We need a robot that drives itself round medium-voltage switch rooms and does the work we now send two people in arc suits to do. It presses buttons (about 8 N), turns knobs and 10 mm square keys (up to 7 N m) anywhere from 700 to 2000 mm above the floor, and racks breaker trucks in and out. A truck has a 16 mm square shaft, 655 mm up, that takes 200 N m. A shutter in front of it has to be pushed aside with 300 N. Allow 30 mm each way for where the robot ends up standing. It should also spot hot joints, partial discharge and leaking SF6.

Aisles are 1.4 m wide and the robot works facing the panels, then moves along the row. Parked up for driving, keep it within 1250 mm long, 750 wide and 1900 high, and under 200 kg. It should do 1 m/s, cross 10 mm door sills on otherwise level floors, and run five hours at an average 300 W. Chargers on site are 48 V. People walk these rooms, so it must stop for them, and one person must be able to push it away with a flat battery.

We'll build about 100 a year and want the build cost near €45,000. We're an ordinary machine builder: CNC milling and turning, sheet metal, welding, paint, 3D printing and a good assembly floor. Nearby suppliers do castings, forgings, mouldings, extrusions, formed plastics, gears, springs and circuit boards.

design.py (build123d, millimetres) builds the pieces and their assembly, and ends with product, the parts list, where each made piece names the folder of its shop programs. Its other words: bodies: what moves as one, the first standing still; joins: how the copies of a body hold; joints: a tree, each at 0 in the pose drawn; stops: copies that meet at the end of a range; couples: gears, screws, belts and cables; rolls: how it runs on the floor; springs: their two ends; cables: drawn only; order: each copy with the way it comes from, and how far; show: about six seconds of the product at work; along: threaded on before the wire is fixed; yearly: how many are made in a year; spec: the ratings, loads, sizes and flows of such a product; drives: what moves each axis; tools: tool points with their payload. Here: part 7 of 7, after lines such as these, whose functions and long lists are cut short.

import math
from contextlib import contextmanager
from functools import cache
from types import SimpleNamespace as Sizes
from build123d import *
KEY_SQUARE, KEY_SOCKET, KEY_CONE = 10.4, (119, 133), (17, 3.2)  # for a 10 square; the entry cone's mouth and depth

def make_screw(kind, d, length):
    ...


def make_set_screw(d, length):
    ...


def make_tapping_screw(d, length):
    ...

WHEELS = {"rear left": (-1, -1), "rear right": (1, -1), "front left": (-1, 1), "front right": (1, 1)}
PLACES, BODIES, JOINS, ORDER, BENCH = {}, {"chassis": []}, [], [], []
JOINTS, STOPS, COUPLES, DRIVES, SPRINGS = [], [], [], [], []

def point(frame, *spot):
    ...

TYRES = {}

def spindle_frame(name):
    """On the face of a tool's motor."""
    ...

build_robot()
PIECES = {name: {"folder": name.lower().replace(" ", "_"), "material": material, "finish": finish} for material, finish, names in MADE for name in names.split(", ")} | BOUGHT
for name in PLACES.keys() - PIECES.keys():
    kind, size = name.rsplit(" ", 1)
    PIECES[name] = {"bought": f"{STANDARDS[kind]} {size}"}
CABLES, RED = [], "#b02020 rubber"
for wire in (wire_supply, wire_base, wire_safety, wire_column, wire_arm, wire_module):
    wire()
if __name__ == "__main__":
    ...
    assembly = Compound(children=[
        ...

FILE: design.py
        *[at * make_screw("Cap", 3, 35) for at in PLACES["Screw M3x35"]],  # Screw M3x35
        *[at * make_screw("Cap", 4, 6) for at in PLACES["Screw M4x6"]],  # Screw M4x6
        *[at * make_screw("Cap", 4, 8) for at in PLACES["Screw M4x8"]],  # Screw M4x8
        *[at * make_screw("Cap", 4, 10) for at in PLACES["Screw M4x10"]],  # Screw M4x10
        *[at * make_screw("Cap", 4, 12) for at in PLACES["Screw M4x12"]],  # Screw M4x12
        *[at * make_screw("Cap", 4, 16) for at in PLACES["Screw M4x16"]],  # Screw M4x16
        *[at * make_screw("Cap", 4, 20) for at in PLACES["Screw M4x20"]],  # Screw M4x20
        *[at * make_screw("Cap", 4, 30) for at in PLACES["Screw M4x30"]],  # Screw M4x30
        *[at * make_screw("Cap", 5, 8) for at in PLACES["Screw M5x8"]],  # Screw M5x8
        *[at * make_screw("Cap", 5, 10) for at in PLACES["Screw M5x10"]],  # Screw M5x10
        *[at * make_screw("Cap", 5, 12) for at in PLACES["Screw M5x12"]],  # Screw M5x12
        *[at * make_screw("Cap", 5, 14) for at in PLACES["Screw M5x14"]],  # Screw M5x14
        *[at * make_screw("Cap", 5, 16) for at in PLACES["Screw M5x16"]],  # Screw M5x16
        *[at * make_screw("Cap", 5, 20) for at in PLACES["Screw M5x20"]],  # Screw M5x20
        *[at * make_screw("Cap", 5, 30) for at in PLACES["Screw M5x30"]],  # Screw M5x30
        *[at * make_screw("Cap", 5, 55) for at in PLACES["Screw M5x55"]],  # Screw M5x55
        *[at * make_screw("Cap", 6, 16) for at in PLACES["Screw M6x16"]],  # Screw M6x16
        *[at * make_screw("Cap", 6, 20) for at in PLACES["Screw M6x20"]],  # Screw M6x20
        *[at * make_screw("Cap", 6, 25) for at in PLACES["Screw M6x25"]],  # Screw M6x25
        *[at * make_screw("Cap", 6, 70) for at in PLACES["Screw M6x70"]],  # Screw M6x70
        *[at * make_screw("Cap", 8, 16) for at in PLACES["Screw M8x16"]],  # Screw M8x16
        *[at * make_screw("Cap", 8, 25) for at in PLACES["Screw M8x25"]],  # Screw M8x25
        *[at * make_screw("Cap", 8, 30) for at in PLACES["Screw M8x30"]],  # Screw M8x30
        *[at * make_screw("Cap", 8, 40) for at in PLACES["Screw M8x40"]],  # Screw M8x40
        *[at * make_set_screw(2.5, 4) for at in PLACES["Set screw M2.5x4"]],  # Set screw M2.5x4
        *[at * make_set_screw(4, 5) for at in PLACES["Set screw M4x5"]],  # Set screw M4x5
        PLACES["Set screw M4x10"][0] * make_set_screw(4, 10),  # Set screw M4x10-1
        *[at * make_set_screw(5, 12) for at in PLACES["Set screw M5x12"]],  # Set screw M5x12
        PLACES["Set screw M12x12"][0] * make_set_screw(12, 12),  # Set screw M12x12-1
        *[at * make_screw("Sunk", 3, 8) for at in PLACES["Sunk screw M3x8"]],  # Sunk screw M3x8
        *[at * make_screw("Sunk", 3, 10) for at in PLACES["Sunk screw M3x10"]],  # Sunk screw M3x10
        *[at * make_screw("Sunk", 3, 12) for at in PLACES["Sunk screw M3x12"]],  # Sunk screw M3x12
        *[at * make_screw("Sunk", 3, 16) for at in PLACES["Sunk screw M3x16"]],  # Sunk screw M3x16
        *[at * make_screw("Sunk", 4, 12) for at in PLACES["Sunk screw M4x12"]],  # Sunk screw M4x12
        *[at * make_screw("Sunk", 4, 16) for at in PLACES["Sunk screw M4x16"]],  # Sunk screw M4x16
        *[at * make_screw("Sunk", 5, 16) for at in PLACES["Sunk screw M5x16"]],  # Sunk screw M5x16
        *[at * make_screw("Sunk", 5, 20) for at in PLACES["Sunk screw M5x20"]],  # Sunk screw M5x20
        *[at * make_screw("Sunk", 6, 16) for at in PLACES["Sunk screw M6x16"]],  # Sunk screw M6x16
        *[at * make_screw("Sunk", 6, 50) for at in PLACES["Sunk screw M6x50"]],  # Sunk screw M6x50
        *[at * make_screw("Sunk", 8, 25) for at in PLACES["Sunk screw M8x25"]],  # Sunk screw M8x25
        *[at * make_tapping_screw(2.9, 9.5) for at in PLACES["Tapping screw 2.9x9.5"]],  # Tapping screw 2.9x9.5
    ])

product = {
    "name": "Switchgear room operation robot",
    "yearly": 100,
    "pieces": {name: PIECES[name] for name in PLACES},
    "bodies": BODIES,
    "joins": JOINS,
    "joints": JOINTS,
    "stops": STOPS,
    "couples": COUPLES,
    "drives": DRIVES,
    "springs": SPRINGS,
    "cables": CABLES,
    "tools": [{"on": "Socket key-1", "at": point(spindle_frame("key"), 0, 0, 6 + KEY_SOCKET[1]), "payload_kg": 1}],
    "rolls": {"along": [0, 1, 0], "wheels": [[f"{name} wheel", tyre] for name, tyre in TYRES.items()]},
    "order": ORDER,
    "show": [
        {"move": {"roll": 400, "pan": 50, "tilt": 20}, "seconds": 1.2},
        {"move": {"lift": 200, "base": -15, "shoulder": 75, "elbow": -95, "wrist 1": 20, "wrist 2": 30, "wrist 3": 90, "pan": 0, "tilt": -15}, "seconds": 1.8},
        {"move": {"fork": 90, "key": 180, "cup": 90, "feed": -150, "side": -30, "rise": 30}, "seconds": 1.2},
        {"move": {"crank": 360}, "seconds": 1, "steady": True},
        {"move": {"feed": 0, "side": 0, "rise": 0, **{f"{name} steering": 90 for name in WHEELS}}, "seconds": 1},
    ],
    "spec": {"grams": 165000, "volts": 48, "watts": 300, "run_hours": 5, "loads": [{"joint": "crank", "newton_metres": 200}, {"on": "Hook finger-1", "newtons": 300, "way": [1, 0, 0]}]},
}
